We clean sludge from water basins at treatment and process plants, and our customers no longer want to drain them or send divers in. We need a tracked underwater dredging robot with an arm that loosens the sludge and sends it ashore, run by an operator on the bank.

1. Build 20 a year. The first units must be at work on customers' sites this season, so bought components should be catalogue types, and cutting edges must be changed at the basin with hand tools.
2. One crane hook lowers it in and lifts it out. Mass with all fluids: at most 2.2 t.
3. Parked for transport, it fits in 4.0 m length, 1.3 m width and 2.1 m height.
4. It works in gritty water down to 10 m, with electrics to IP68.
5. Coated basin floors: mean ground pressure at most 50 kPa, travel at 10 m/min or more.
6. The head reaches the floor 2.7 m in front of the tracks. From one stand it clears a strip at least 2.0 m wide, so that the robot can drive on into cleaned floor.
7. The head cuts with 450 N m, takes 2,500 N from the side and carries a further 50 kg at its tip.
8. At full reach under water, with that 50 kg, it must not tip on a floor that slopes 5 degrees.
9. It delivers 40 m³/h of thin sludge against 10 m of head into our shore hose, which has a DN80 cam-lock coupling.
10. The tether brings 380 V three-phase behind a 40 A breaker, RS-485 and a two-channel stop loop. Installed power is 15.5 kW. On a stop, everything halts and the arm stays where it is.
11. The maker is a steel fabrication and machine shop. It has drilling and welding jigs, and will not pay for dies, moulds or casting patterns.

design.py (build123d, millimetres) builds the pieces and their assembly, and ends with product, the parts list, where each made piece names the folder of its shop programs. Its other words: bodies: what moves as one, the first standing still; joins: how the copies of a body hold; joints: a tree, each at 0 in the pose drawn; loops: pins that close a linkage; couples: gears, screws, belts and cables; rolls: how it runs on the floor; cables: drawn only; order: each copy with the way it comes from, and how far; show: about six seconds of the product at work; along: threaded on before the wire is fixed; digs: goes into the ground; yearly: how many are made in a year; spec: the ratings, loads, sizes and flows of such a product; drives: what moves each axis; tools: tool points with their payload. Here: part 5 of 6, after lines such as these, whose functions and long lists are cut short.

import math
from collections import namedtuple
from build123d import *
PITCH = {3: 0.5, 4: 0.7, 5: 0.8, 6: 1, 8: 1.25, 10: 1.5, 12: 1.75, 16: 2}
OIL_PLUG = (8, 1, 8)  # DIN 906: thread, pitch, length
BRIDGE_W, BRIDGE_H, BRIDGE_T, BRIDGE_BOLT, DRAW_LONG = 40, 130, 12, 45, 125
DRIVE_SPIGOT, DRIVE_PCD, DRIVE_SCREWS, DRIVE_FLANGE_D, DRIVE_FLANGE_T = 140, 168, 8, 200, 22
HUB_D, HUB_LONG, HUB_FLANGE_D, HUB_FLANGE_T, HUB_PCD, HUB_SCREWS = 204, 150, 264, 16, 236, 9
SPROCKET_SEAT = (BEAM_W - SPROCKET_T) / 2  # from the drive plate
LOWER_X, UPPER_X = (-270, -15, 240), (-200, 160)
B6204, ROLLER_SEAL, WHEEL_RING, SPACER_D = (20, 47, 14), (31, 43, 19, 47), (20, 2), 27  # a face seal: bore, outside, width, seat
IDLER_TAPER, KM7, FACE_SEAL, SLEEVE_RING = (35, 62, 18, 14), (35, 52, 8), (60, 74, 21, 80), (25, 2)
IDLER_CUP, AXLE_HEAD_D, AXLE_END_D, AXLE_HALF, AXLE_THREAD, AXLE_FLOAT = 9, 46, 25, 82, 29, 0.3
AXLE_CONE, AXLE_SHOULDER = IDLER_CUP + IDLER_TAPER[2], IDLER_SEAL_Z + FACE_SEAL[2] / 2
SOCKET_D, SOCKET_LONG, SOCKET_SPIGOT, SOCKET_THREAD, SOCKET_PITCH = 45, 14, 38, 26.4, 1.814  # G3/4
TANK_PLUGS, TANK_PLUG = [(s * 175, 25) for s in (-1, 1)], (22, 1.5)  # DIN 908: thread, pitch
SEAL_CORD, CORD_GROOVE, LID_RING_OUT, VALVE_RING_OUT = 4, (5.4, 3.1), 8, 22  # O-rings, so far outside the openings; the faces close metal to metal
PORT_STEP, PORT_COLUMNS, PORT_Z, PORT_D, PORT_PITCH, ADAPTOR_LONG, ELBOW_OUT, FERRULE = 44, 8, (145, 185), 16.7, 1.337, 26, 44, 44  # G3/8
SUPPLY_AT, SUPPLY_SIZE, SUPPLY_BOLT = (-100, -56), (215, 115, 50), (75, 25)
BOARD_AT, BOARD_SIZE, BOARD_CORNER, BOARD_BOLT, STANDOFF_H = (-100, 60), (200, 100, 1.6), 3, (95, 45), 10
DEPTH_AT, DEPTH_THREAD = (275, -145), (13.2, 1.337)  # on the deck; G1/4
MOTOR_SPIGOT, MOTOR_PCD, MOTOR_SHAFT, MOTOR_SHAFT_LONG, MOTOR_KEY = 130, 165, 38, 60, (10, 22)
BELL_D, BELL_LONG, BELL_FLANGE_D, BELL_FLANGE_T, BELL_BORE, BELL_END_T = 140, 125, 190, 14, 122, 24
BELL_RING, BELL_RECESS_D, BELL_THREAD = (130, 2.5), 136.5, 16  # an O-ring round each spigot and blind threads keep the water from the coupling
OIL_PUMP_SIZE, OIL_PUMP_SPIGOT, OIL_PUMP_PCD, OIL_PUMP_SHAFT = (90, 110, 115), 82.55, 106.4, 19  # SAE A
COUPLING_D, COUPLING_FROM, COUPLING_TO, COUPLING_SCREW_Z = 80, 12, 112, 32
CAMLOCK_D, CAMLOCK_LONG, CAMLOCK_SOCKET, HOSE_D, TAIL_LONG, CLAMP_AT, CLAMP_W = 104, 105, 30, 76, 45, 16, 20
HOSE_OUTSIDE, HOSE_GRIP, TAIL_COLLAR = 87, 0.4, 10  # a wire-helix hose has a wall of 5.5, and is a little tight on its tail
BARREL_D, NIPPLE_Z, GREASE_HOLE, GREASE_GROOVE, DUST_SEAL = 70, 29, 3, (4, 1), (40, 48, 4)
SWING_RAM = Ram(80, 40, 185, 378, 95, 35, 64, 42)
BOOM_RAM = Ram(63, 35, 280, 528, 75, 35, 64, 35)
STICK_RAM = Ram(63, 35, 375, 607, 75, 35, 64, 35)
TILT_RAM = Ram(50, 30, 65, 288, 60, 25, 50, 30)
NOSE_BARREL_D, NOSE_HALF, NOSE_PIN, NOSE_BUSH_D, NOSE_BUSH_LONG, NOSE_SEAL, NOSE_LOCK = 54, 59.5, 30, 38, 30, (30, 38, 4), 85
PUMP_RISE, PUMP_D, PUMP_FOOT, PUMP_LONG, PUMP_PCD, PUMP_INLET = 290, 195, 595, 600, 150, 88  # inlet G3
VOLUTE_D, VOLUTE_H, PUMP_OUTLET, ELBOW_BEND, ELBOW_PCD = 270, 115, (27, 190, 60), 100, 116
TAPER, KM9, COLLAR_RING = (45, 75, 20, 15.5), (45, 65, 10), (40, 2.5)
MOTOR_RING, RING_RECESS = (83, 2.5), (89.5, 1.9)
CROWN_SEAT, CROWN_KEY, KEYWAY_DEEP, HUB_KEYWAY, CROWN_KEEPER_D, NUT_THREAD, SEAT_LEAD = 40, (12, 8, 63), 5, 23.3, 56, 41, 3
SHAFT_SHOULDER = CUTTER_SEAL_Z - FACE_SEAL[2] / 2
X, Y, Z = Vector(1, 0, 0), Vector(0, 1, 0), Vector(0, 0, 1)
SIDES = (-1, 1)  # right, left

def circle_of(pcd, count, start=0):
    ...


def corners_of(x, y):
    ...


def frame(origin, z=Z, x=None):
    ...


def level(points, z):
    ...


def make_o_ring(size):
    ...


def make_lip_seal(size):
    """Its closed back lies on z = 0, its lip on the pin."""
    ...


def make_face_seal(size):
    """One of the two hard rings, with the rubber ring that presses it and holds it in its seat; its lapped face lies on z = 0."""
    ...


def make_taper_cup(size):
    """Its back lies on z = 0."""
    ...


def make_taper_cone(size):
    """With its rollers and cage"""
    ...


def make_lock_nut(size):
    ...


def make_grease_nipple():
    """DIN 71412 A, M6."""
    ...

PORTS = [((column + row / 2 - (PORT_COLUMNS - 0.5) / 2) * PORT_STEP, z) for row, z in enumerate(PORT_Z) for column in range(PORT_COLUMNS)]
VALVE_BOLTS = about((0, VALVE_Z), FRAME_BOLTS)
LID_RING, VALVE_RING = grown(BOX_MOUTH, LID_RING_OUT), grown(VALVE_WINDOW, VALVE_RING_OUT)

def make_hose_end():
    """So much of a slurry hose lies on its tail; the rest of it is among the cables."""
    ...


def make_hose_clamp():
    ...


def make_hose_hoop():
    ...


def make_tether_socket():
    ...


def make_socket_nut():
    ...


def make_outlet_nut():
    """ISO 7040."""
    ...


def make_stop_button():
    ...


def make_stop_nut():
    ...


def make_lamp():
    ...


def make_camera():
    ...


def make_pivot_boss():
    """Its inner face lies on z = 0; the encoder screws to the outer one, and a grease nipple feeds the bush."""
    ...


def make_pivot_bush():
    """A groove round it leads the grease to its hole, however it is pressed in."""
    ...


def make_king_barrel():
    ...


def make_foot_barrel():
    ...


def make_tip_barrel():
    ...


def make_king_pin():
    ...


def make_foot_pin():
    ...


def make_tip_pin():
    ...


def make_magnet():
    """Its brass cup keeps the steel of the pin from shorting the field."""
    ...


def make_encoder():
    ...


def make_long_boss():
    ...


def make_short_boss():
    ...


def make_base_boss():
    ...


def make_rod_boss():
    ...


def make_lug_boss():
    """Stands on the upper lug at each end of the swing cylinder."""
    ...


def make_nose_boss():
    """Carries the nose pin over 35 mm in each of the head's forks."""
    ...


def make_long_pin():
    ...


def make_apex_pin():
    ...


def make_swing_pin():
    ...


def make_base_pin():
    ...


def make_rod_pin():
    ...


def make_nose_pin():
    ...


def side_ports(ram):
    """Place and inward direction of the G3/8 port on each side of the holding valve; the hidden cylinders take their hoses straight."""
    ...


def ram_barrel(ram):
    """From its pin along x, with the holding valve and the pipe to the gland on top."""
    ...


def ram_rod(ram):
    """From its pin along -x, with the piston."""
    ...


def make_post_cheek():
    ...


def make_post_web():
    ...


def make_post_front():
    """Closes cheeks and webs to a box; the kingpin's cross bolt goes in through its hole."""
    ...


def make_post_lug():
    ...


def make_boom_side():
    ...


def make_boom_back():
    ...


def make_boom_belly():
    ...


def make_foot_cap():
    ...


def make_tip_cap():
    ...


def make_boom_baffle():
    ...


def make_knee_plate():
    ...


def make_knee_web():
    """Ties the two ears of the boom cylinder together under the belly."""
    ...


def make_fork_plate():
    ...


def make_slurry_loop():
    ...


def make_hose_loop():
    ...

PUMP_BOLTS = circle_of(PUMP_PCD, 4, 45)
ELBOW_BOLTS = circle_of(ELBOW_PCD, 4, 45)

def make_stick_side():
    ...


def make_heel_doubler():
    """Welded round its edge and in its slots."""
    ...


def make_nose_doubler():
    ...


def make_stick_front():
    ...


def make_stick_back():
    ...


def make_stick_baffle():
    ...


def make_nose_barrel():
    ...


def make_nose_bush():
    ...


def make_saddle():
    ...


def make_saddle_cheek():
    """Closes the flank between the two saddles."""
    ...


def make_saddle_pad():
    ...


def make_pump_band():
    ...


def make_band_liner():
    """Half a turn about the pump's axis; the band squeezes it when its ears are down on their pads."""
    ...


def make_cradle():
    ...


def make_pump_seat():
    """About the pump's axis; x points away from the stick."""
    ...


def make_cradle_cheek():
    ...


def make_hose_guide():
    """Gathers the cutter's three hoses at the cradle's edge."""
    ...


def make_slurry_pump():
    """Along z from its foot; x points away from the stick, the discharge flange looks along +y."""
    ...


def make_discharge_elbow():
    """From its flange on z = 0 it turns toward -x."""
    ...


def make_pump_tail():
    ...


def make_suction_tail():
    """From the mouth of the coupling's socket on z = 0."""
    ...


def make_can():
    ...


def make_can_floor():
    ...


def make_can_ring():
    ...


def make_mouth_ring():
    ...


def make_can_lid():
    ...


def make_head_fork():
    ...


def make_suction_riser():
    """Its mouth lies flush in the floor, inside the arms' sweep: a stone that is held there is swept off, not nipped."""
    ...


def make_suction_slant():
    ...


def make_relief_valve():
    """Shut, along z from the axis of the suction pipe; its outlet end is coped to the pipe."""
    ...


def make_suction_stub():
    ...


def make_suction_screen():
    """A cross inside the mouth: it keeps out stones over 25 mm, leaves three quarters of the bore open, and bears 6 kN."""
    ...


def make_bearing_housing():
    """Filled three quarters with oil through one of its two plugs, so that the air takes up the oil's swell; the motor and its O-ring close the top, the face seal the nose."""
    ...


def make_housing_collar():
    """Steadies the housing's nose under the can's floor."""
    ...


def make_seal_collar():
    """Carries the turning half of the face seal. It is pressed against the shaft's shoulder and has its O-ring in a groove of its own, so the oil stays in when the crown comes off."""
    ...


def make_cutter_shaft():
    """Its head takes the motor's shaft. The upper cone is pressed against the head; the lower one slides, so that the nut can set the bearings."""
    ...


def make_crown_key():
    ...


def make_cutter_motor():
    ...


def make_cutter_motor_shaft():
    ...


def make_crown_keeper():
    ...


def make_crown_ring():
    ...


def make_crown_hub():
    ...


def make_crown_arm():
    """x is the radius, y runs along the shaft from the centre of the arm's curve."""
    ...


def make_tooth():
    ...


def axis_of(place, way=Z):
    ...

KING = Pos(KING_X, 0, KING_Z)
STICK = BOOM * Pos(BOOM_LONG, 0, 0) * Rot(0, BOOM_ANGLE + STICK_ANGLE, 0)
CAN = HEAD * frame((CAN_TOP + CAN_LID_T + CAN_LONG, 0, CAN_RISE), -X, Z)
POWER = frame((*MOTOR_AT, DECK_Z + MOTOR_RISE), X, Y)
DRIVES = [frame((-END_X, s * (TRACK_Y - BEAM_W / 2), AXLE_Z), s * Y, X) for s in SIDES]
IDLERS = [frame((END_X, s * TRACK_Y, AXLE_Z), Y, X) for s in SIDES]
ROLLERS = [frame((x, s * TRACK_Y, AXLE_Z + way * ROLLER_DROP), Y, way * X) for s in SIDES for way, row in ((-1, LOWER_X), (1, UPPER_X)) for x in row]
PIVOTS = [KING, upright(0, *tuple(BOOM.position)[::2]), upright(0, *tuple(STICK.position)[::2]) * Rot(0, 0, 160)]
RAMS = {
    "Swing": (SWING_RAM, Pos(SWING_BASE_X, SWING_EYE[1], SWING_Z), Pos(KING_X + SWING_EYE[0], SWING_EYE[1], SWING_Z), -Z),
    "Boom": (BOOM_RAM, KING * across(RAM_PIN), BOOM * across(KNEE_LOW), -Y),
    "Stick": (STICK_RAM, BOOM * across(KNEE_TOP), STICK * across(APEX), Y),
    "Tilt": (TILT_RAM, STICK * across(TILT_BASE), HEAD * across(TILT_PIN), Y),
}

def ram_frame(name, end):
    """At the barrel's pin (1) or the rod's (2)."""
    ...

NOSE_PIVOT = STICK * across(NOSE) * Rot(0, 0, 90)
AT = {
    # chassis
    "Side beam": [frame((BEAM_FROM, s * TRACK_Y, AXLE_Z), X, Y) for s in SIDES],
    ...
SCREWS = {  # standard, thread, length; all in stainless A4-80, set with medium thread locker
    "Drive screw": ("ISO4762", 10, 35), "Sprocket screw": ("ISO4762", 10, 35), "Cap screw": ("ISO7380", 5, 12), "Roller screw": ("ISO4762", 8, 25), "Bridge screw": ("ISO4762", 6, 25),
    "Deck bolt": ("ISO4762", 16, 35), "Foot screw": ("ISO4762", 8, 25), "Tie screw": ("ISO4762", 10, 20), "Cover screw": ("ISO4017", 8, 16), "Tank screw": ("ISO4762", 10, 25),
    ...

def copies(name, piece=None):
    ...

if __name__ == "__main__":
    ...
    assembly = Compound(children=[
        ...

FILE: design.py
        *copies("Outlet hose end", make_hose_end()),  # Outlet hose end
        *copies("Discharge hose end", make_hose_end()),  # Discharge hose end
        *copies("Suction hose end", make_hose_end()),  # Suction hose end
        *copies("Hose clamp", make_hose_clamp()),  # Hose clamp
        *copies("Hose hoop", make_hose_hoop()),  # Hose hoop
        *copies("Outlet screw"),  # Outlet screw
        *copies("Outlet nut", make_outlet_nut()),  # Outlet nut
        *copies("Tether socket", make_tether_socket()),  # Tether socket
        *copies("Socket nut", make_socket_nut()),  # Socket nut
        *copies("Stop button", make_stop_button()),  # Stop button
        *copies("Stop nut", make_stop_nut()),  # Stop nut
        *copies("Lamp", make_lamp()),  # Lamp
        *copies("Camera", make_camera()),  # Camera
        *copies("Lamp screw"),  # Lamp screw
        *copies("Hanger screw"),  # Hanger screw
        *copies("Pivot boss", make_pivot_boss()),  # Pivot boss
        *copies("Pivot bush", make_pivot_bush()),  # Pivot bush
        *copies("Dust seal", make_lip_seal(DUST_SEAL)),  # Dust seal
        *copies("Grease nipple", make_grease_nipple()),  # Grease nipple
        *copies("King barrel", make_king_barrel()),  # King barrel
        *copies("Foot barrel", make_foot_barrel()),  # Foot barrel
        *copies("Tip barrel", make_tip_barrel()),  # Tip barrel
        *copies("King pin", make_king_pin()),  # King pin
        *copies("Foot pin", make_foot_pin()),  # Foot pin
        *copies("Tip pin", make_tip_pin()),  # Tip pin
        *copies("Cross bolt"),  # Cross bolt
        *copies("Magnet", make_magnet()),  # Magnet
        *copies("Encoder", make_encoder()),  # Encoder
        *copies("Encoder screw"),  # Encoder screw
        *copies("Swing cylinder barrel", ram_barrel(SWING_RAM)),  # Swing cylinder barrel
        *copies("Swing cylinder rod", ram_rod(SWING_RAM)),  # Swing cylinder rod
        *copies("Boom cylinder barrel", ram_barrel(BOOM_RAM)),  # Boom cylinder barrel
        *copies("Boom cylinder rod", ram_rod(BOOM_RAM)),  # Boom cylinder rod
        *copies("Stick cylinder barrel", ram_barrel(STICK_RAM)),  # Stick cylinder barrel
        *copies("Stick cylinder rod", ram_rod(STICK_RAM)),  # Stick cylinder rod
        *copies("Tilt cylinder barrel", ram_barrel(TILT_RAM)),  # Tilt cylinder barrel
        *copies("Tilt cylinder rod", ram_rod(TILT_RAM)),  # Tilt cylinder rod
        *copies("Long boss", make_long_boss()),  # Long boss
        *copies("Short boss", make_short_boss()),  # Short boss
        *copies("Base boss", make_base_boss()),  # Base boss
        *copies("Rod boss", make_rod_boss()),  # Rod boss
        *copies("Nose boss", make_nose_boss()),  # Nose boss
        *copies("Lug boss", make_lug_boss()),  # Lug boss
        *copies("Swing pin", make_swing_pin()),  # Swing pin
        *copies("Long pin", make_long_pin()),  # Long pin
        *copies("Apex pin", make_apex_pin()),  # Apex pin
        *copies("Base pin", make_base_pin()),  # Base pin
        *copies("Rod pin", make_rod_pin()),  # Rod pin
        *copies("Nose pin", make_nose_pin()),  # Nose pin
        *copies("Lock bolt"),  # Lock bolt
        *copies("Post cheek", make_post_cheek()),  # Post cheek
        *copies("Post web", make_post_web()),  # Post web
        *copies("Post front", make_post_front()),  # Post front
        *copies("Post lug", make_post_lug()),  # Post lug
        *copies("Boom side", make_boom_side()),  # Boom side
        *copies("Boom back", make_boom_back()),  # Boom back
        *copies("Boom belly", make_boom_belly()),  # Boom belly
        *copies("Foot cap", make_foot_cap()),  # Foot cap
        *copies("Tip cap", make_tip_cap()),  # Tip cap
        *copies("Boom baffle", make_boom_baffle()),  # Boom baffle
        *copies("Knee plate", make_knee_plate()),  # Knee plate
        *copies("Knee web", make_knee_web()),  # Knee web
        *copies("Fork plate", make_fork_plate()),  # Fork plate
        *copies("Slurry loop", make_slurry_loop()),  # Slurry loop
        *copies("Hose loop", make_hose_loop()),  # Hose loop
        *copies("Stick side", make_stick_side()),  # Stick side
        *copies("Heel doubler", make_heel_doubler()),  # Heel doubler
        *copies("Nose doubler", make_nose_doubler()),  # Nose doubler
        *copies("Stick front", make_stick_front()),  # Stick front
        *copies("Stick back", make_stick_back()),  # Stick back
        *copies("Stick baffle", make_stick_baffle()),  # Stick baffle
        *copies("Nose barrel", make_nose_barrel()),  # Nose barrel
        *copies("Nose bush", make_nose_bush()),  # Nose bush
        *copies("Nose seal", make_lip_seal(NOSE_SEAL)),  # Nose seal
        *copies("Saddle", make_saddle()),  # Saddle
        *copies("Saddle cheek", make_saddle_cheek()),  # Saddle cheek
        *copies("Saddle pad", make_saddle_pad()),  # Saddle pad
        *copies("Cradle", make_cradle()),  # Cradle
        *copies("Pump seat", make_pump_seat()),  # Pump seat
        *copies("Cradle cheek", make_cradle_cheek()),  # Cradle cheek
        *copies("Hose guide", make_hose_guide()),  # Hose guide
        *copies("Slurry pump", make_slurry_pump()),  # Slurry pump
        *copies("Pump screw"),  # Pump screw
        *copies("Pump tail", make_pump_tail()),  # Pump tail
        *copies("Band liner", make_band_liner()),  # Band liner
        *copies("Pump band", make_pump_band()),  # Pump band
        *copies("Band screw"),  # Band screw
        *copies("Discharge elbow", make_discharge_elbow()),  # Discharge elbow
        *copies("Elbow screw"),  # Elbow screw
        *copies("Can", make_can()),  # Can
        *copies("Can floor", make_can_floor()),  # Can floor
        *copies("Can ring", make_can_ring()),  # Can ring
        *copies("Mouth ring", make_mouth_ring()),  # Mouth ring
        *copies("Head fork", make_head_fork()),  # Head fork
        *copies("Fork screw"),  # Fork screw
        *copies("Can lid", make_can_lid()),  # Can lid
        *copies("Suction riser", make_suction_riser()),  # Suction riser
        *copies("Suction slant", make_suction_slant()),  # Suction slant
        *copies("Relief valve", make_relief_valve()),  # Relief valve
        *copies("Suction stub", make_suction_stub()),  # Suction stub
        *copies("Suction screen", make_suction_screen()),  # Suction screen
        *copies("Suction tail", make_suction_tail()),  # Suction tail
        *copies("Can screw"),  # Can screw
        *copies("Bearing housing", make_bearing_housing()),  # Bearing housing
        *copies("Housing collar", make_housing_collar()),  # Housing collar
        *copies("Housing screw"),  # Housing screw
        *copies("Taper cup", make_taper_cup(TAPER)),  # Taper cup
        *copies("Taper cone", make_taper_cone(TAPER)),  # Taper cone
        *copies("Cutter seal", make_face_seal(FACE_SEAL)),  # Cutter seal
        *copies("Cutter seal ring", make_face_seal(FACE_SEAL)),  # Cutter seal ring
        *copies("Seal collar", make_seal_collar()),  # Seal collar
        *copies("Collar ring", make_o_ring(COLLAR_RING)),  # Collar ring
        *copies("Cutter shaft", make_cutter_shaft()),  # Cutter shaft
        *copies("Lock nut", make_lock_nut(KM9)),  # Lock nut
        *copies("Motor ring", make_o_ring(MOTOR_RING)),  # Motor ring
        *copies("Cutter motor", make_cutter_motor()),  # Cutter motor
        *copies("Cutter motor shaft", make_cutter_motor_shaft()),  # Cutter motor shaft
        *copies("Cutter motor screw"),  # Cutter motor screw
        *copies("Crown key", make_crown_key()),  # Crown key
        *copies("Crown hub", make_crown_hub()),  # Crown hub
        *copies("Crown arm", make_crown_arm()),  # Crown arm
        *copies("Crown ring", make_crown_ring()),  # Crown ring
        *copies("Crown keeper", make_crown_keeper()),  # Crown keeper
        *copies("Keeper bolt"),  # Keeper bolt
        *copies("Tooth", make_tooth()),  # Tooth
        *copies("Tooth screw"),  # Tooth screw
    ])


# ---------------------------------------------------------------- the product: its pieces

S355, STAINLESS = "structural steel S355", "stainless steel 304"
BLACK, WHITE, BRIGHT = "#141518 paint", "#eef0f4 paint", "stainless steel"

MADE = {  # material and finish: pieces
    (S355, BLACK): ["Side beam", "Beam cap", "Cross beam", "Chassis pad", "Drive plate", "Guide plate", "Guide rib", "Anchor plate", "Anchor lug", "Roller block", "Roller cap", "Idler hub", "Idler disc", "Draw bridge",
                    "Deck plate", "Deck rail", "Deck end", "Keel", "Keel foot", "Front plate", "Front rib", "Rear plate", "Swing plate", "Tank floor", "Tank shell", "Tank front", "Tank back", "Cover ring", "Tank socket", "Tank cover",
                    "Box floor", "Box wall", "Gland wall", "Port wall", "Box flange", "Box rib", "Box lid", "Valve stand", "Tray boss", "Earth boss", "Can", "Can floor", "Can ring", "Head fork", "Rod boss", "Crown hub", "Crown arm", "Crown ring",
                    "Drive gusset", "Guide web", "Counterweight", "Housing collar", "Mouth ring", "Nose boss", "Port frame"],
    (S355, WHITE): ["Post foot", "Post", "Post gusset", "Post cap", "Outer bar", "Right inner bar", "Left inner bar", "Cross bar", "Rack tie", "Pivot boss", "King barrel", "Foot barrel", "Tip barrel", "Long boss", "Short boss", "Base boss",
                    "Post cheek", "Post web", "Post lug", "Boom side", "Boom back", "Boom belly", "Foot cap", "Tip cap", "Knee plate", "Fork plate", "Hose loop", "Slurry loop", "Stick side", "Stick front", "Stick back",
                    "Stick baffle", "Nose barrel", "Saddle", "Saddle pad", "Cradle", "Pump seat", "Cradle cheek", "Hose guide", "Pump band", "Heel doubler", "Nose doubler", "Saddle cheek", "Knee web", "Lug boss",
                    "Boom baffle", "Post front"],
    ("steel C45", BLACK): ["Sprocket", "Roller wheel"],
    ("wear steel 450 HB", BLACK): ["Tooth"],
    ("alloy steel 42CrMo4", "chrome"): ["King pin", "Foot pin", "Tip pin", "Swing pin", "Long pin", "Apex pin", "Base pin", "Rod pin", "Nose pin"],
    ("steel C45", "steel"): ["Roller shaft", "Roller spacer"],
    ("stainless steel 420", BRIGHT): ["Idler axle", "Cutter shaft", "Seal collar"],  # from bar that is bought hardened and tempered to 800 MPa
    (STAINLESS, BRIGHT): ["Idler sleeve", "Slurry pipe", "Pipe hanger", "Outlet bracket", "Outlet stub", "Hose hoop", "Suction riser", "Suction slant", "Suction stub", "Suction screen",
                          "Bearing housing", "Crown keeper", "Outlet gusset"],
    (STAINLESS, BLACK): ["Can lid"],
    ("phosphor bronze", "bronze"): ["Pivot bush", "Nose bush"],
    ("rubber NBR", "black rubber"): ["Cover gasket"],
    (S355, "zinc steel"): ["Tray"],
    ("FR4", "green"): ["Control board"],
}


def threads(male, d, places, way, long, pitch=None):
    return [{"male": male, "d": d, "pitch": pitch or PITCH[d], "from": list(p), "to": list(Vector(p) + way * long)} for p in places]


def stub(d, pitch, long, start=0):
    return threads(True, d, [(0, 0, start)], -Z, long, pitch)


def unit(name, finish, kilos, *tapped, material="steel"):
    return {"bought": name, "finish": finish, "material": material, "grams": round(1000 * kilos), **({"threads": sum(tapped, [])} if tapped else {})}


def ram_name(ram):
    sensor = ", built-in stroke sensor 24 V, 0 to 5 V" if ram is TILT_RAM else ""
    return f"hydraulic cylinder {ram.bore}/{ram.rod} x {ram.stroke}, 21 MPa, with twin holding valve, self-lubricating eyes and nickel-chromed rod{sensor}"


def ram_threads(ram):
    return [threads(False, PORT_D, [place], way, 15, PORT_PITCH) for place, way in side_ports(ram)]


def cord_ring(size, kilos):
    """The stock size next under the groove's length."""
    long, wide, radius = size
    inside = (2 * (long + wide) - 8 * radius) / math.pi + 2 * radius - SEAL_CORD
    return unit(f"O-ring {5 * int(inside / 5)} x {SEAL_CORD} NBR", "black rubber", kilos, material="rubber NBR")


def face_seal(size, kilos):
    return unit("mechanical face seal {} x {} x {}, two lapped rings of hard iron with NBR load rings, 0.3 MPa".format(*size), "steel", kilos, material="cast iron")


TRAVEL_DRIVE = "hydraulic travel motor 850 ml/rev with planetary gearbox, spring brake and balance valve"
OIL_MOTOR = "submersible motor 380 V 11 kW 1450 rpm IP68, with thermal switch"
OIL_PUMP = "gear pump 25 ml/rev 20 MPa SAE A"
CUTTER_MOTOR = "orbital hydraulic motor 315 ml/rev SAE A with crossover relief valve 13 MPa"
TAPER_BEARING, IDLER_BEARING = "taper roller bearing 32009", "taper roller bearing 32007"
SLURRY_HOSE = f"end of the wire-helix slurry hose {HOSE_D} x {HOSE_OUTSIDE}, 0.5 MPa"
ARM_HOSE_GREY, OUTLET_HOSE_PALE, SUCTION_CLEAR = "#a9aca6 plastic", "#d8d6cc plastic", "#b9bedb plastic"
TANK_STUB = stub(SOCKET_THREAD, SOCKET_PITCH, 12)

BOUGHT = {
    "Rubber track": unit("rubber track 230 x 72 x 43, an endless toothed belt with steel cords", "black rubber", 58, material="rubber"),
    "Travel motor": unit(TRAVEL_DRIVE, BLACK, 14, threads(False, 10, level(circle_of(DRIVE_PCD, DRIVE_SCREWS, 22.5), 0), Z, 18)),
    "Travel hub": unit(TRAVEL_DRIVE, BLACK, 18, threads(False, 10, level(circle_of(HUB_PCD, HUB_SCREWS), SPROCKET_SEAT), -Z, HUB_FLANGE_T)),
    "Lifting ring": unit("weld-on lifting ring 2 t", BLACK, 0.45),
    "Hoist ring": unit("weld-on lifting ring 2 t", WHITE, 0.45),
    "Roller outer ring": {"bought": "BEARING 6204"}, "Roller inner ring": {"bought": "BEARING 6204"},
    "Idler outer ring": unit(IDLER_BEARING, "steel", 0.07), "Idler inner ring": unit(IDLER_BEARING, "steel", 0.15),
    "Idler nut": unit("bearing lock nut KM7 M35 x 1.5, self-locking", "steel", 0.055, threads(False, KM7[0], [(0, 0, 0)], Z, KM7[2], 1.5)),
    **{name: face_seal(ROLLER_SEAL, 0.035) for name in ("Roller seal", "Roller seal ring")},
    **{name: face_seal(FACE_SEAL, 0.085) for name in ("Idler seal", "Idler seal ring", "Cutter seal", "Cutter seal ring")},
    "Oil plug": unit("taper screw plug DIN906 M8x1, stainless A2, hexagon socket 4", BRIGHT, 0.003, stub(*OIL_PLUG), material=STAINLESS),  # set with PTFE thread paste, against galling
    **{name: unit("shaft seal {} x {} x {} NBR".format(*size), "black rubber", 0.004, material="rubber NBR") for name, size in (("Dust seal", DUST_SEAL), ("Nose seal", NOSE_SEAL))},
    "Lid ring": cord_ring(LID_RING, 0.023), "Valve ring": cord_ring(VALVE_RING, 0.016),

    "Draw screw": unit(f"threaded stud DIN 976 M12 x {DRAW_LONG}, A4-80", BRIGHT, 0.09, stub(12, PITCH[12], DRAW_LONG), material="stainless steel"),
    "Draw nut": {"bought": "ISO4032 M12", "finish": BRIGHT, "material": "stainless steel"},
    "Wheel bolt": unit("serrated flange lock bolt DIN 6921 M12 x 25 with thread-locking patch", "zinc steel", 0.045, stub(12, PITCH[12], 25)),
    "Grease nipple": unit("grease nipple DIN 71412 A M6", BRIGHT, 0.003, stub(6, PITCH[6], 5.5), material="stainless steel"),
    **{name: {"bought": "ORING {}x{}".format(*size), "material": "rubber NBR"}
       for name, size in (("Motor ring", MOTOR_RING), ("Wheel ring", WHEEL_RING), ("Sleeve ring", SLEEVE_RING), ("Collar ring", COLLAR_RING), ("Bell ring", BELL_RING), ("Oil pump ring", MOTOR_RING))},
    "Band liner": unit("rubber strap liner 70 x 3 NBR, self-adhesive", "black rubber", 0.09, material="rubber NBR"),
    "Oil gauge": unit("oil level and temperature gauge G3/4", BLACK, 0.25, TANK_STUB),
    "Filler plug": unit("filler plug G3/4 with relief valve 0.035 MPa and bonded seal", BRIGHT, 0.12, TANK_STUB, material="stainless steel"),
    "Return filter": unit("return oil filter 60 L/min 10 micron G3/4", BLACK, 1.6, TANK_STUB),
    "Compensator": unit("bladder pressure compensator 3.5 L G3/4", BLACK, 3.6, TANK_STUB),
    "Suction union": unit("hose union G3/4", "zinc steel", 0.16, TANK_STUB),
    "Drain tee": unit("branch fitting G3/4 with two G1/4 hose unions", "zinc steel", 0.25, TANK_STUB),
    "Oil cooler": unit("immersion plate oil cooler 0.8 m2, 5 kW at 35 K, 60 L/min, 1 MPa, with bypass valve", BLACK, 9, material="stainless steel"),
    "Oil thermometer": unit("oil temperature transmitter G3/4, 24 V, 0 to 5 V, IP68", BRIGHT, 0.2, TANK_STUB, material="stainless steel"),
    "Drain plug": unit("screw plug DIN 908 M22 x 1.5 with sealing ring, hexagon socket 10", BLACK, 0.05, stub(*TANK_PLUG, 12)),
    "Test valve": unit("leak test valve M12 with bonded seal", BRIGHT, 0.08, stub(12, PITCH[12], 8), material="stainless steel"),
    "Valve bank": unit("monoblock proportional valve bank, 7 spools 40 L/min, coils 24 V 0.8 A, load-sensing unloading valve, relief valve 18 MPa, port relief valves", "dark grey paint", 42,
                       threads(False, PORT_D, [(x, 0, z) for x, z in PORTS], Y, 15, PORT_PITCH), threads(False, 8, [(x, 0, z) for x, z in VALVE_BOLTS], Y, 16)),
    "Port adaptor": unit("straight adaptor G3/8 male and male, with captive seal", "zinc steel", 0.05, stub(PORT_D, PORT_PITCH, 12), stub(PORT_D, PORT_PITCH, 12, ADAPTOR_LONG)),
    "Hose elbow": unit("hose elbow 90 deg with G3/8 swivel nut and 60 deg cone", "zinc steel", 0.14, threads(False, PORT_D, [(0, 0, ADAPTOR_LONG)], -Z, 10, PORT_PITCH)),
    "Float switch": unit("float switch for oil and water, reed contact, stud M6", "black plastic", 0.02, stub(6, PITCH[6], 8), material="PP"),
    "Inclinometer": unit("two-axis inclinometer, 30 deg, 24 V, 0 to 5 V", "black plastic", 0.06, material="PA6"),
    "Depth sensor": unit("submersible pressure transmitter G1/4, 0 to 0.25 MPa absolute, 24 V, 0 to 5 V, IP68", BRIGHT, 0.15, stub(*DEPTH_THREAD, 12), material="stainless steel"),
    "Large gland": unit("brass cable gland M32 x 1.5 with O-ring, cable 14 to 21 mm, IP68", "nickel", 0.11, stub(32, 1.5, 8), material="brass"),
    "Small gland": unit("brass cable gland M16 x 1.5 with O-ring, cable 5 to 9 mm, IP68", "nickel", 0.03, stub(16, 1.5, 8), material="brass"),
    "Power supply": unit("enclosed power supply 380 V to 24 V 20 A with fuse", "aluminium", 1.1, threads(False, 4, level(corners_of(*SUPPLY_BOLT), 0), Z, 6), material="aluminium"),
    "Contactor": unit("contactor 3-pole 400 V 32 A, coil 24 V", "grey plastic", 0.45, material="PA6"),
    "Motor breaker": unit("motor protection breaker 3-pole 400 V, set from 8 to 32 A", "grey plastic", 0.4, material="PA6"),
    "Earth lug": unit("crimp ring terminal M6, 4 to 6 mm2", "tin", 0.002, material="copper"),
    "Safety relay": unit("safety relay, two channels, 24 V", "yellow plastic", 0.25, material="PA6"),
    "Terminal block": unit("terminal block, 5 poles 400 V 63 A with earth, and 24 signal poles", "grey plastic", 0.2, material="PA6"),
    "Leak probe": unit("water leak probe, two pins, 5 V", "black plastic", 0.02, material="PA6"),
    "Standoff": unit("hexagon standoff M3 x 10, male and female", "brass", 0.002, stub(3, PITCH[3], 6), threads(False, 3, [(0, 0, STANDOFF_H)], -Z, 6), material="brass"),
    "Oil motor": unit(OIL_MOTOR, BLACK, 72, threads(False, 10, level(circle_of(MOTOR_PCD, 4, 45), 0), -Z, 18)),
    "Oil motor rotor": unit(OIL_MOTOR, "steel", 23),
    "Pump coupling": unit("jaw coupling, size 38, keyed for 38 and 19", "steel", 2.6, threads(False, 8, [(COUPLING_D / 2, 0, COUPLING_SCREW_Z)], -X, COUPLING_D / 2 - MOTOR_KEY[1])),
    "Bell housing": unit("closed bell housing, flange 165 to SAE A, with seal recesses", BLACK, 2.4, threads(False, 10, level(circle_of(OIL_PUMP_PCD, 2), BELL_LONG), -Z, BELL_THREAD), material="aluminium"),
    "Oil pump": unit(OIL_PUMP, BLACK, 5.5),
    "Oil pump shaft": unit(OIL_PUMP, "steel", 0.5),
    "Weld coupling": unit("cam-lock hose coupling DN80, weld-on", BRIGHT, 2.2, material=STAINLESS),
    "Hose bend": unit("hose bend 90 deg DN80, weld end and serrated tail", BRIGHT, 1.3, material=STAINLESS),
    "Pump tail": unit("serrated hose tail DN80, G3 male", BRIGHT, 0.9, stub(PUMP_INLET, 2.309, 30), material=STAINLESS),
    "Suction tail": unit("serrated hose tail DN80, weld end", BRIGHT, 0.4, material=STAINLESS),
    "Relief valve": unit("spring-loaded vacuum relief valve DN65, weld ends, opens at 0.03 MPa, Kv 80 at 0.035 MPa", BRIGHT, 0.9, material=STAINLESS),
    "Outlet hose end": unit(SLURRY_HOSE, OUTLET_HOSE_PALE, 0.06, material="TPE"),
    "Discharge hose end": unit(SLURRY_HOSE, ARM_HOSE_GREY, 0.06, material="TPE"),
    "Suction hose end": unit(f"cuff {HOSE_D} x {HOSE_OUTSIDE} of the clear stretch suction hose, steel helix, 140 to 560 long, 0.06 MPa of vacuum", SUCTION_CLEAR, 0.06, material="TPE"),
    "Tether socket": unit("underwater bulkhead socket M32, 4 x 50 A and 12 signal pins, with moulded lead", BRIGHT, 0.4, stub(32, 1.5, 22), material="stainless steel"),
    "Socket nut": unit("lock nut M32 x 1.5", BRIGHT, 0.05, threads(False, 32, [(0, 0, 0)], Z, 10, 1.5), material="stainless steel"),
    "Outlet nut": {"bought": "ISO7040 M8", "finish": BRIGHT, "material": "stainless steel"},
    "Hose clamp": unit("T-bolt hose clamp, 85 to 93", BRIGHT, 0.1, material="stainless steel"),
    "Stop button": unit("emergency stop button 22 mm IP68, 2 NC, with potted lead", "#c0281e plastic", 0.07, stub(22, 1, 20), material="PA6"),
    "Stop nut": unit("ring nut M22 x 1", "black plastic", 0.004, threads(False, 22, [(0, 0, 0)], Z, 6, 1), material="PA6"),
    "Lamp": unit("underwater LED lamp 24 V 40 W IP68", BLACK, 0.9, threads(False, 8, [(0, 0, 0)], -Z, 14), material="aluminium"),
    "Camera": unit("underwater camera 2 MP 24 V 4 W IP68", BLACK, 0.7, threads(False, 8, [(0, 0, 0)], -Z, 14), material="aluminium"),
    "Magnet": unit("encoder magnet, diametric, potted in a brass cup 20 x 8", "brass", 0.02, material="brass"),
    "Encoder": unit("potted magnetic angle encoder 24 V, 0 to 5 V, IP68", "#8a8f94 paint", 0.22, material="aluminium"),
    **{f"{name} cylinder {part}": unit(ram_name(ram), finish, kilos, *ram_threads(ram) * (part == "barrel"))
       for name, (ram, *_), weights in zip(RAMS, RAMS.values(), ((9.3, 4.7), (7.6, 4.9), (8.6, 5.4), (3.7, 2.0)))
       for part, finish, kilos in zip(("barrel", "rod"), (BLACK, "chrome"), weights)},
    "Slurry pump": unit("submersible slurry pump 380 V 4 kW, 50 m3/h at 12 m, with thermal switch", BLACK, 68, threads(False, 10, level(PUMP_BOLTS, 0), Z, 20), threads(False, PUMP_INLET, [(0, 0, 0)], Z, 35, 2.309),
                        threads(False, 10, [(PUMP_OUTLET[0] + x, PUMP_OUTLET[1], PUMP_OUTLET[2] + z) for x, z in ELBOW_BOLTS], -Y, 16), material="cast iron"),
    "Discharge elbow": unit("flanged hose elbow DN80 with serrated tail and O-ring", "#b9bcb8 paint", 3.2, material="cast iron"),
    "Taper cup": unit(TAPER_BEARING, "steel", 0.11),
    "Taper cone": unit(TAPER_BEARING, "steel", 0.23),
    # the nut sets the play of the two taper bearings and is not run tight; its locking insert keeps the setting
    "Lock nut": unit("bearing lock nut KM9 M45 x 1.5, self-locking", "steel", 0.12, threads(False, KM9[0], [(0, 0, 0)], Z, KM9[2], 1.5)),
    "Cutter motor": unit(CUTTER_MOTOR, BLACK, 8),
    "Cutter motor shaft": unit(CUTTER_MOTOR, "steel", 1.1),
    "Crown key": unit("parallel key DIN 6885 A 12 x 8 x 63, stainless 1.4057", BRIGHT, 0.045, material="stainless steel"),
    **{name: {"bought": f"{standard} M{d}x{long}", "finish": BRIGHT, "material": "stainless steel"} for name, (standard, d, long) in SCREWS.items()},
}

PIECES = {**{name: {"folder": name.lower().replace(" ", "_"), "material": material, "finish": finish} for (material, finish), names in MADE.items() for name in names}, **BOUGHT}
PIECES["Cutter shaft"]["threads"] = threads(True, KM9[0], [(0, 0, SHAFT_SHOULDER)], Z, NUT_THREAD, 1.5)
PIECES["Idler axle"]["threads"] = threads(True, KM7[0], [(0, 0, AXLE_SHOULDER)], -Z, AXLE_THREAD, 1.5)


# ---------------------------------------------------------------- bodies, joins and joints

def named(*kinds):
    """Copies: a piece's name stands for all of them, (name, 1, 2) for some."""
    return [f"{kind[0]}-{k}" for kind in [(k, *range(1, len(AT[k]) + 1)) if isinstance(k, str) else k for k in kinds] for k in kind[1:]]


def share(k, of, *names):
    """The k-th of so many equal shares of each piece's copies."""
    return [(name, *range((k - 1) * len(AT[name]) // of + 1, k * len(AT[name]) // of + 1)) for name in names]


def pivot_side(k):
    """What the outer member of a main pivot carries."""
    return [*share(k, 3, "Pivot boss", "Pivot bush", "Dust seal", "Encoder", "Encoder screw"), ("Grease nipple", 2 * k - 1, 2 * k)]


def ram_fittings(k):
    """Adaptors and elbows of the boom cylinder (1) or the stick cylinder (2)."""
    return [(name, len(PORTS) + 2 * k - 1, len(PORTS) + 2 * k) for name in ("Port adaptor", "Hose elbow")]


HANDS = ("right", "left")
CUTTER_PLUGS = ("Oil plug", *range(len(ROLLERS) + len(IDLERS) + 1, len(AT["Oil plug"]) + 1))
ROLLER_NAMES = [f"{hand} roller {k}" for hand in HANDS for k in range(1, len(LOWER_X) + len(UPPER_X) + 1)]

BODIES = {
    "carrier": named("Deck plate"),
    **{f"{hand} sprocket": named(*share(k, 2, "Travel hub", "Sprocket", "Sprocket screw")) for k, hand in enumerate(HANDS, 1)},
    **{f"{hand} idler": named(*share(k, 2, "Idler hub", "Idler disc", "Idler outer ring", "Idler seal"), ("Oil plug", len(ROLLERS) + k)) for k, hand in enumerate(HANDS, 1)},
    **{name: named(*share(k, len(ROLLERS), "Roller shaft", "Roller inner ring", "Roller spacer", "Wheel ring", "Roller seal ring", "Roller wheel", "Wheel bolt", "Roller cap", "Cap screw"))
       for k, name in enumerate(ROLLER_NAMES, 1)},
    "power shaft": named("Oil motor rotor", "Pump coupling", "Coupling screw", "Oil pump shaft"),
    "swing post": named("King barrel", "King pin", ("Cross bolt", 1), ("Magnet", 1), "Post cheek", "Post web", "Post front", "Post lug", *pivot_side(2), ("Long boss", 1, 2), ("Swing pin", 2), ("Long pin", 1), ("Lug boss", 2), ("Lock bolt", 2, 3)),
    "boom": named("Foot barrel", "Foot pin", ("Cross bolt", 2), ("Magnet", 2), "Boom side", "Boom back", "Boom belly", "Foot cap", "Tip cap", "Knee plate", "Fork plate", "Hose loop", "Slurry loop", *pivot_side(3),
                  ("Long boss", 3, 4, 5, 6), ("Long pin", 2, 3), ("Lock bolt", 4, 5), "Knee web", "Boom baffle"),
    "stick": named("Tip barrel", "Tip pin", ("Cross bolt", 3), ("Magnet", 3), "Stick side", "Stick front", "Stick back", "Stick baffle", "Nose barrel", "Nose bush", ("Grease nipple", 7), "Short boss", "Base boss",
                   "Apex pin", "Base pin", ("Lock bolt", 6, 7), "Saddle", "Saddle pad", "Cradle", "Pump seat", "Cradle cheek", "Hose guide", "Slurry pump", "Pump screw", "Pump tail", "Band liner", "Pump band", "Band screw", "Discharge elbow", "Elbow screw",
                   ("Discharge hose end", 1), ("Suction hose end", 1), ("Hose clamp", 3, 5), "Heel doubler", "Nose doubler", "Saddle cheek", "Nose seal"),
    "head": named("Can", "Can floor", "Can ring", "Mouth ring", "Head fork", "Rod boss", "Nose boss", "Rod pin", "Nose pin", ("Lock bolt", 8, 9), "Can lid", "Suction riser", "Suction slant", "Relief valve", "Suction stub", "Suction screen", "Can screw", "Fork screw",
                  ("Weld coupling", 3), "Suction tail", ("Suction hose end", 2), ("Hose clamp", 6), "Bearing housing", CUTTER_PLUGS, "Housing collar", "Housing screw", "Taper cup", "Cutter seal", "Motor ring", "Cutter motor", "Cutter motor screw"),
    "crown": named("Cutter shaft", "Taper cone", "Lock nut", "Cutter seal ring", "Seal collar", "Collar ring", "Cutter motor shaft", "Crown key", "Crown hub", "Crown arm", "Crown ring", "Crown keeper", "Keeper bolt", "Tooth", "Tooth screw"),
    **{f"{name.lower()} {part}": named(f"{name} cylinder {part}") for name in RAMS for part in ("barrel", "rod")},
}
BODIES["boom barrel"] += named(*ram_fittings(1))
BODIES["stick barrel"] += named(*ram_fittings(2))
HOSE_ENDS = named("Outlet hose end", "Discharge hose end", "Suction hose end")


def each(how, first, second):
    """Joins every copy of the first kind to its equal share of the second."""
    a, b = named(first), named(second)
    return [[a[k * len(a) // len(b)], copy, how] for k, copy in enumerate(b)]


def every(how, first, *others):
    return [[a, b, how] for a in named(first) for b in named(*others)]


def welds(*pairs):
    return [join for first, second in pairs for join in each("weld", first, second)]


# Welds are MAG, and TIG on stainless steel; those of the tank, the boxes and the slurry pipes run all round and are tight.
JOINS = [
    *every("weld", "Side beam", "Cross beam"),
    *welds(("Side beam", "Beam cap"), ("Side beam", "Drive plate"), ("Side beam", "Guide plate"), ("Guide plate", "Guide rib"), (("Cross beam", 1, 2, 1, 2), "Chassis pad"), ("Side beam", ("Lifting ring", 1, 3)),
           (("Guide plate", 1, 4), ("Lifting ring", 2, 4)), (("Cross beam", 2), "Anchor plate"), ("Anchor plate", "Anchor lug"), (("Anchor lug", 2), ("Lug boss", 1))),
    *welds(("Drive plate", "Drive gusset"), (("Cross beam", 1), "Drive gusset"), (("Cross beam", 1), "Drive plate"), ("Side beam", "Guide web"), ("Guide plate", "Guide web"), (("Guide plate", 2, 1, 4, 3), "Guide web")),
    *every("weld", "Deck plate", "Deck rail", "Deck end", "Keel", "Front plate"), *every("weld", "Front plate", "Keel", "Swing plate"), *every("weld", "Deck rail", "Deck end"),
    *every("weld", "Front rib", "Front plate", "Keel"), *every("weld", "Rear plate", "Keel", ("Deck end", 1)),
    *welds(("Keel", "Keel foot"), (("Swing plate", 2, 1), ("Pivot boss", 1, 2))),
    *welds(("Post foot", "Post"), ("Post", "Post gusset"), ("Post", "Post cap"), ("Outer bar", "Cross bar"), ("Right inner bar", ("Cross bar", 1, 2, 3, 4)), ("Left inner bar", ("Cross bar", 5, 6, 7, 8)),
           ("Outer bar", "Post cap"), (("Cross bar", 2, 4, 6, 8), "Post cap"), ("Post cap", "Hoist ring")),
    *every("weld", "Tank shell", "Tank floor", "Tank front", "Tank back", ("Tank socket", 1, 2, 3, 4, 6, 7)), *every("weld", "Tank floor", "Tank front", "Tank back"),
    *welds(("Tank front", "Cover ring"), ("Tank back", ("Tank socket", 5))),
    *[join for k, other in enumerate(("Gland wall", "Port wall"), 1) for wall in (("Box wall", k), other) for join in every("weld", wall, ("Box floor", k), ("Box flange", k))],
    *welds((("Box wall", 1), "Gland wall"), (("Box wall", 2), "Port wall"), ("Port wall", "Port frame"), (("Box flange", 1), "Box rib"), (("Box floor", 1, 1, 1, 1, 2), "Tray boss"), (("Box floor", 1), "Earth boss")),
    *every("weld", "Slurry pipe", "Pipe hanger", ("Weld coupling", 1), ("Outlet stub", 2)), *every("weld", "Outlet bracket", ("Outlet stub", 1), "Hose hoop", ("Weld coupling", 2), "Outlet gusset"),
    *welds((("Weld coupling", 1), "Hose bend"), (("Weld coupling", 3), "Suction tail")),
    *every("weld", "Post web", "King barrel", "Post cheek"), *welds((("Post cheek", 1), "Post lug"), (("Post lug", 2), ("Lug boss", 2)), ("Post cheek", ("Pivot boss", 3, 4)), ("Post cheek", ("Long boss", 1, 2))),
    *every("weld", "Post front", "Post web", "Post cheek"),
    *every("weld", "Boom side", "Boom back", "Boom belly", "Foot cap", "Tip cap", "Foot barrel"),
    *[join for cap in ("Foot cap", "Tip cap", "Boom baffle") for join in every("weld", cap, "Boom back", "Boom belly")], *welds((("Boom side", 2), "Boom baffle")),
    *welds(("Boom side", "Knee plate"), ("Boom side", "Fork plate"), ("Fork plate", ("Pivot boss", 5, 6)), ("Knee plate", ("Long boss", 3, 4)), ("Knee plate", ("Long boss", 5, 6)), (("Knee plate", 1), "Hose loop"),
           (("Boom side", 2), "Slurry loop")), *every("weld", "Knee web", "Knee plate", "Boom belly"),
    *every("weld", "Stick side", "Stick front", "Stick back", "Stick baffle", "Tip barrel", "Nose barrel", "Saddle"), *every("weld", "Saddle", "Saddle pad", "Saddle cheek"), *every("weld", "Cradle", "Stick front", "Cradle cheek", "Hose guide"),
    *every("weld", "Pump seat", "Stick front", "Cradle", "Cradle cheek"),
    *welds(("Stick side", "Short boss"), ("Stick side", "Base boss"), ("Stick side", "Cradle cheek"), ("Stick side", "Heel doubler"), ("Stick side", "Nose doubler")),
    *every("weld", "Can", "Can floor", "Can ring", "Mouth ring", "Head fork"), *welds(("Head fork", "Rod boss"), ("Head fork", "Nose boss")),
    *every("weld", "Can lid", "Suction stub", ("Weld coupling", 3)), *every("weld", "Suction stub", "Suction slant"), *every("weld", "Suction riser", "Suction slant", "Suction screen"),
    *every("weld", "Suction slant", "Relief valve"),
    *every("weld", "Crown arm", "Crown hub", "Crown ring"), *welds(("Idler hub", "Idler disc")),
    *[join for seat, ring in (("Roller block", "Roller outer ring"), ("Roller block", "Roller seal"), ("Roller wheel", "Roller seal ring"), ("Roller shaft", "Roller inner ring"), ("Idler hub", "Idler outer ring"),
                              ("Idler hub", "Idler seal"), ("Idler sleeve", "Idler seal ring"), ("Idler axle", ("Idler inner ring", 2, 4)), ("Idler axle", "Idler sleeve"), ("Pivot boss", "Pivot bush"), ("Pivot boss", "Dust seal"),
                              ("Nose barrel", "Nose bush"), ("Nose barrel", "Nose seal"), ("Bearing housing", "Taper cup"), ("Bearing housing", "Cutter seal"), ("Seal collar", "Cutter seal ring"), ("Cutter shaft", ("Taper cone", 2)),
                              ("Cutter shaft", "Crown key"), ("Cutter shaft", "Seal collar")) for join in each("press", seat, ring)],
    *[[end, other, "clamp"] for end, *others in zip(HOSE_ENDS, named("Outlet stub", "Discharge elbow", "Hose bend", "Pump tail", "Suction tail"), named("Hose clamp")) for other in others],
    *each("glue", "Idler axle", "Draw screw"),  # high-strength thread locker
    ["Pump band-1", "Band liner-1", "glue"],
    *[[f"{pin} pin-1", f"Magnet-{k}", "glue"] for k, pin in enumerate(("King", "Foot", "Tip"), 1)],
]


def hinge(name, on_body, moves, place, way=Z, **more):
    return {"name": name, "type": "hinge", "on": on_body, "moves": moves, "at": list(place.position), "axis": list(axis_of(place, way)), **more}


RAM_BODIES = {"Swing": ("carrier", "swing post"), "Boom": ("swing post", "boom"), "Stick": ("boom", "stick"), "Tilt": ("stick", "head")}


def ram_travel(name):
    """How far the rod can go in and out from where it stands."""
    ram, base, eye, _ = RAMS[name]
    out = (eye.position - base.position).length - ram.closed
    return [-out, ram.stroke - out]


JOINTS = [
    *[hinge(f"{hand} track", "carrier", f"{hand} sprocket", frame(drive.position, Y)) for hand, drive in zip(HANDS, DRIVES)],
    *[hinge(f"{hand} idler", "carrier", f"{hand} idler", idler) for hand, idler in zip(HANDS, IDLERS)],
    *[hinge(name, "carrier", name, roller) for name, roller in zip(ROLLER_NAMES, ROLLERS)],
    hinge("oil pump", "carrier", "power shaft", POWER),
    hinge("swing", "carrier", "swing post", KING, range=[-45, 45]),
    hinge("boom", "swing post", "boom", PIVOTS[1], range=[-92, 8]),
    hinge("stick", "boom", "stick", PIVOTS[2], range=[-15, 95]),
    hinge("head tilt", "stick", "head", NOSE_PIVOT, range=[-30, 30]),
    hinge("cutter", "head", "crown", CAN),
    *[hinge(f"{name.lower()} cylinder pin", RAM_BODIES[name][0], f"{name.lower()} barrel", RAMS[name][1], range=[-100, 10] if name == "Boom" else [-30, 30]) for name in RAMS],
    *[hinge(f"{name.lower()} cylinder", f"{name.lower()} barrel", f"{name.lower()} rod", ram_frame(name, 1), X, type="slide", range=ram_travel(name)) for name in RAMS],
]
LOOPS = [{"between": [f"{name.lower()} rod", RAM_BODIES[name][1]], "at": list(eye.position), "axis": list(axis_of(eye))} for name, (_, _, eye, _) in RAMS.items()]
COUPLES = [{"follows": joint, "drive": f"{hand} track", "between": [wheel, f"Sprocket-{k}"], "belt": f"Rubber track-{k}"} for k, hand in enumerate(HANDS, 1)
           for joint, wheel in [(f"{hand} idler", f"Idler disc-{k}"), *[(name, f"Roller wheel-{2 * n + 1}") for n, name in enumerate(ROLLER_NAMES) if name.startswith(hand)]]]

# Rated torques are those at the working pressure of 16 MPa, less friction; the peak is at the relief valve's 18 MPa (the cutter's: 10.5 and 13).
# Port relief valves hold the piston side of swing, stick and tilt to 12 MPa, so that these push no harder than they pull.
# A cylinder's torque changes with its lever, and the mean is given: at the worst end of each range it is 0.65 to 0.9 of that, and 1.1 times what weight and payload ask or more
# The swing feeds the crown with 3900 N as posed, 2750 N at 2.4 m and 2100 N at full reach; a tooth pushes back with 1550 N at the cutter's rated torque.
# The brake of a cylinder is its holding valve
DRIVE_LIST = [
    *[{"joint": f"{hand} track", "by": [f"Travel motor-{k}", f"Travel hub-{k}"], "rated": 1800, "peak": 2050, "speed": 77, "brake": True} for k, hand in enumerate(HANDS, 1)],
    *[{"joint": joint, "by": named(f"{name} cylinder barrel", f"{name} cylinder rod"), "rated": torque, "peak": torque * 18 / 16, "speed": speed, "brake": True}
      for joint, name, torque, speed in (("swing", "Swing", 6600, 10), ("boom", "Boom", 7400, 12), ("stick", "Stick", 6300, 18), ("head tilt", "Tilt", 1120, 25))],
    {"joint": "cutter", "by": named("Cutter motor", "Cutter motor shaft"), "rated": 450, "peak": 560, "speed": 480},
    {"joint": "oil pump", "by": named("Oil motor", "Oil motor rotor"), "rated": 72, "peak": 150, "speed": 8700},
]


# ---------------------------------------------------------------- order of assembly

def put(way, travel, *kinds):
    return [{"put": named(*kinds), "from": list(way), "travel": travel}]


def fit(kind, travel=None, way=Z):
    """Each copy comes along its own axis; those that come from the same side go in one step."""
    name = kind if isinstance(kind, str) else kind[0]
    steps = {}
    for copy in named(kind):
        side = tuple(round(v, 6) + 0 for v in axis_of(AT[name][int(copy.split("-")[-1]) - 1], way))
        steps.setdefault(side, []).append(copy)
    return [{"put": group, "from": list(side), "travel": travel or SCREWS[name][2] + 10} for side, group in steps.items()]


def singly(kind, travel=None, way=Z):
    return [step for k in range(len(AT[kind])) for step in fit((kind, k + 1), travel, way)]


def start(*kinds):
    return [{"put": named(*kinds)}]


def aside(name, way, travel, *steps):
    """A group that is built on the bench, and its way into place: a direction and a travel, or several moves."""
    entry = {"from": list(way), "travel": travel} if travel else {"path": [list(move) for move in way]}
    return [{"group": name, "steps": sum(steps, [])}, {"put": [f"@{name}"], **entry}]


def bushed(k):
    """The bushes of a main pivot are pressed in from between its bosses."""
    (bush,) = share(k, 3, "Pivot bush")
    return fit(bush, 40, -Z) + fit(("Grease nipple", 2 * k - 1, 2 * k), 20)


def pinned(k, pin):
    bolt, magnet, seal, encoder, screws = share(k, 3, "Cross bolt", "Magnet", "Dust seal", "Encoder", "Encoder screw")
    return fit(pin, 260) + fit(bolt) + fit(magnet, 20) + fit(seal, 20, -Z) + fit(encoder, 30) + fit(screws)


def eye_pin(pin, bolt):
    return fit(pin, 210) + fit(("Lock bolt", bolt))


def hose_on(k):
    """The end of a slurry hose is pushed on its tail, and the clamp over it."""
    name, copy = HOSE_ENDS[k - 1].split("-")
    return fit((name, int(copy)), 40) + fit(("Hose clamp", k), 30)


def paired(fixed, turning, travel, way=Z):
    """The two halves of each bearing or face seal go in together."""
    return [put(axis_of(AT[fixed[0]][n - 1], way), travel, (fixed[0], n), (turning[0], n)) for n in fixed[1:]]


def roller(k):
    block, shaft, outer, inner, seal, ring, spacer, o_ring, wheel, bolt, cap, screws = share(k, len(ROLLERS), "Roller block", "Roller shaft", "Roller outer ring", "Roller inner ring", "Roller seal", "Roller seal ring",
                                                                                            "Roller spacer", "Wheel ring", "Roller wheel", "Wheel bolt", "Roller cap", "Cap screw")
    bearings = paired(outer, inner, 70)
    return aside(ROLLER_NAMES[k - 1], axis_of(ROLLERS[k - 1], -Y), 80, start(block), bearings[0], fit(shaft, 140, -Z), bearings[1], *paired(seal, ring, 50, -Z), fit(spacer, 50), fit(o_ring, 30), fit(wheel, 60), fit(bolt, 45),
                 fit(cap, 20), fit(screws), fit(("Oil plug", k), 15))


def idler(k):
    hub, wheel, axle, outer, inner, nut, seal, ring, o_ring, end, screws = share(k, 2, "Idler hub", "Idler disc", "Idler axle", "Idler outer ring", "Idler inner ring", "Idler nut", "Idler seal", "Idler seal ring",
                                                                                 "Sleeve ring", "Idler sleeve", "Draw screw")
    bearings = paired(outer, inner, 80)
    return aside(f"{HANDS[k - 1]} idler", X, 260, start(hub), fit(wheel, 90), bearings[1], fit(axle, 160, -Z), bearings[0], fit(nut, 60), *paired(seal, ring, 60, -Z), fit(o_ring, 40), fit(end, 50),
                 fit(("Oil plug", len(ROLLERS) + k), 15), fit(screws, 35))


def rack(k):
    outer, cross, cap, ring, post, foot, gusset = share(k, 2, "Outer bar", "Cross bar", "Post cap", "Hoist ring", "Post", "Post foot", "Post gusset")
    inner = f"{HANDS[k - 1].capitalize()} inner bar"
    return aside(f"{HANDS[k - 1]} rack", Y * SIDES[k - 1], 600, start(outer, inner), put(Z, 50, cross), put(-Z, 20, cap), put(Z, 40, ring), put(-Z, 20, post), put(-Z, 20, foot), fit(gusset, 30, X))


def box_shell(k, *far_side):
    return start(("Box floor", k)) + put(Z, 20, ("Box wall", k)) + sum(far_side, []) + put(Z, 20, ("Box flange", k))


def box_lid(k):
    return [step for kind, travel in zip(share(k, 2, "Lid ring", "Box lid", "Lid screw", "Test valve"), (20, 20, None, 20)) for step in fit(kind, travel)]


STICK_OUT, STICK_DOWN, CAN_UP = axis_of(STICK), axis_of(STICK, X), axis_of(CAN)
VALVE_FITTINGS = range(1, len(PORTS) + 1)

CHASSIS = [start("Cross beam"), put(-Y, 20, ("Side beam", 1)), put(Y, 20, ("Side beam", 2)), put(-X, 20, ("Beam cap", 1, 3)), put(X, 20, ("Beam cap", 2, 4)), fit("Chassis pad", 20), fit("Drive plate", 20, -Z), put(-X, 20, "Drive gusset"),
           put(-Z, 20, ("Guide web", 1, 3)), put(Z, 20, ("Guide web", 2, 4)), put(-Y, 20, ("Guide plate", 1, 3)), put(Y, 20, ("Guide plate", 2, 4)), put(-Y, 20, ("Guide rib", 1, 2, 5, 6)), put(Y, 20, ("Guide rib", 3, 4, 7, 8)), fit("Lifting ring", 20), fit("Anchor plate", 20), put(X, 20, "Anchor lug"),
           fit(("Lug boss", 1), 20)]
RUNNING_GEAR = [*[put(Y * s, 200, *share(k, 2, "Travel motor", "Travel hub")) for k, s in enumerate(SIDES, 1)], fit("Drive screw", 160), fit("Sprocket", 130), fit("Sprocket screw"),
                *[roller(k + 1) for k in range(len(ROLLERS))], fit("Roller screw"), idler(1), idler(2), fit("Draw bridge", 50), fit("Bridge screw"),
                [{"put": named("Rubber track"), "in_place": "wound"}], fit(("Draw nut", 1, 2, 3, 4), 35), fit(("Draw nut", 5, 6, 7, 8), 25)]
DECK_WORK = [fit("Oil cooler", 100), fit("Cooler screw"),
             aside("deck", Z, 400, start("Deck plate"), put(-Z, 20, "Keel"), put(-Z, 20, "Keel foot"), put(X, 120, "Front rib"), put(X, 100, "Front plate"), put(-Z, 60, "Deck rail"), put(-Z, 60, "Deck end"),
                   put(-X, 40, "Rear plate"), put(X, 20, "Swing plate"), fit(("Pivot boss", 1, 2), 40), bushed(1)), fit("Deck bolt"), singly("Counterweight", 20, -Z), fit("Weight bolt")]
MACHINERY = [
    aside("power unit", Z, 40, start("Oil motor", "Oil motor rotor"), fit("Pump coupling", 70), fit("Coupling screw"), fit("Bell ring", 130), fit("Bell housing", 130), fit("Bell screw"), fit("Oil pump ring", 20),
          put(X, 70, "Oil pump", "Oil pump shaft"), fit("Oil pump screw")), fit("Motor screw"),
    aside("tank", Z, 40, start("Tank floor"), put(Z, 20, "Tank shell"), put(-Y, 30, "Tank front"), put(Y, 30, "Tank back"), fit("Cover ring", 20), fit("Tank socket", 20)), fit("Tank screw"),
    fit("Cover gasket", 20), fit("Tank cover", 20), fit("Cover screw"), *[fit(name, 25) for name in ("Oil gauge", "Filler plug", "Return filter", "Compensator", "Suction union", "Drain tee")],
    fit("Oil thermometer", 110), fit("Drain plug", 25),
    put(Z, 20, "Valve stand"), fit("Stand screw"),
    aside("valve box", Z, 40, box_shell(2, aside("port side", Z, 280, start("Port wall"), fit("Port frame", 20))), fit(("Tray boss", 5), 280), fit("Float switch", 280),
          [{"put": named(name), "path": [[0, 10, 0], [0, 0, 220]]} for name in ("Valve ring", "Valve bank")],
          fit("Valve screw"), fit(("Port adaptor", *VALVE_FITTINGS), 30), fit(("Hose elbow", *VALVE_FITTINGS), 45), fit(("Large gland", 5), 20)),
    aside("electrics box", Z, 40, box_shell(1, put(Z, 280, "Gland wall")), fit("Box rib", 40, X), fit(("Tray boss", 1, 2, 3, 4), 280), fit("Earth boss", 280), fit(("Large gland", 1, 2, 3, 4), 20), fit("Small gland", 20),
          aside("tray", Z, 280, start("Tray"), fit("Power supply", 20), fit("Supply screw"), put(Z, 30, "Contactor", "Motor breaker", "Safety relay", "Terminal block", "Leak probe", "Inclinometer"), fit("Module screw"), fit("Standoff", 20), fit("Control board", 20), fit("Board screw")),
          fit("Tray screw")),
    fit("Box screw"), fit("Earth lug", 20), fit("Earth screw"), fit("Depth sensor", 25), box_lid(1), box_lid(2),
]
RACKS = [
    rack(1), rack(2), singly("Foot screw", 120), put(Z, 40, "Rack tie"), fit("Tie screw", 60),
    aside("slurry pipe", (-100 * Z, 700 * X), None, start("Slurry pipe"), put(X, 120, "Pipe hanger"), fit(("Weld coupling", 1), 20), fit("Hose bend", 40), fit(("Outlet stub", 2), 20)), fit("Hanger screw", 50),
    aside("outlet", Z, 20, start("Outlet bracket"), put(X, 60, "Outlet gusset"), fit(("Outlet stub", 1), 20), fit(("Weld coupling", 2), 20), fit("Hose hoop", 20), fit("Tether socket", 30), fit("Socket nut", 25),
          fit("Stop button", 60), fit("Stop nut", 50)),
    fit("Outlet screw", 50), fit("Outlet nut", 20), hose_on(1), hose_on(2), hose_on(4), singly("Lamp", 20, -Z), singly("Camera", 20, -Z), fit("Lamp screw", 50),
]
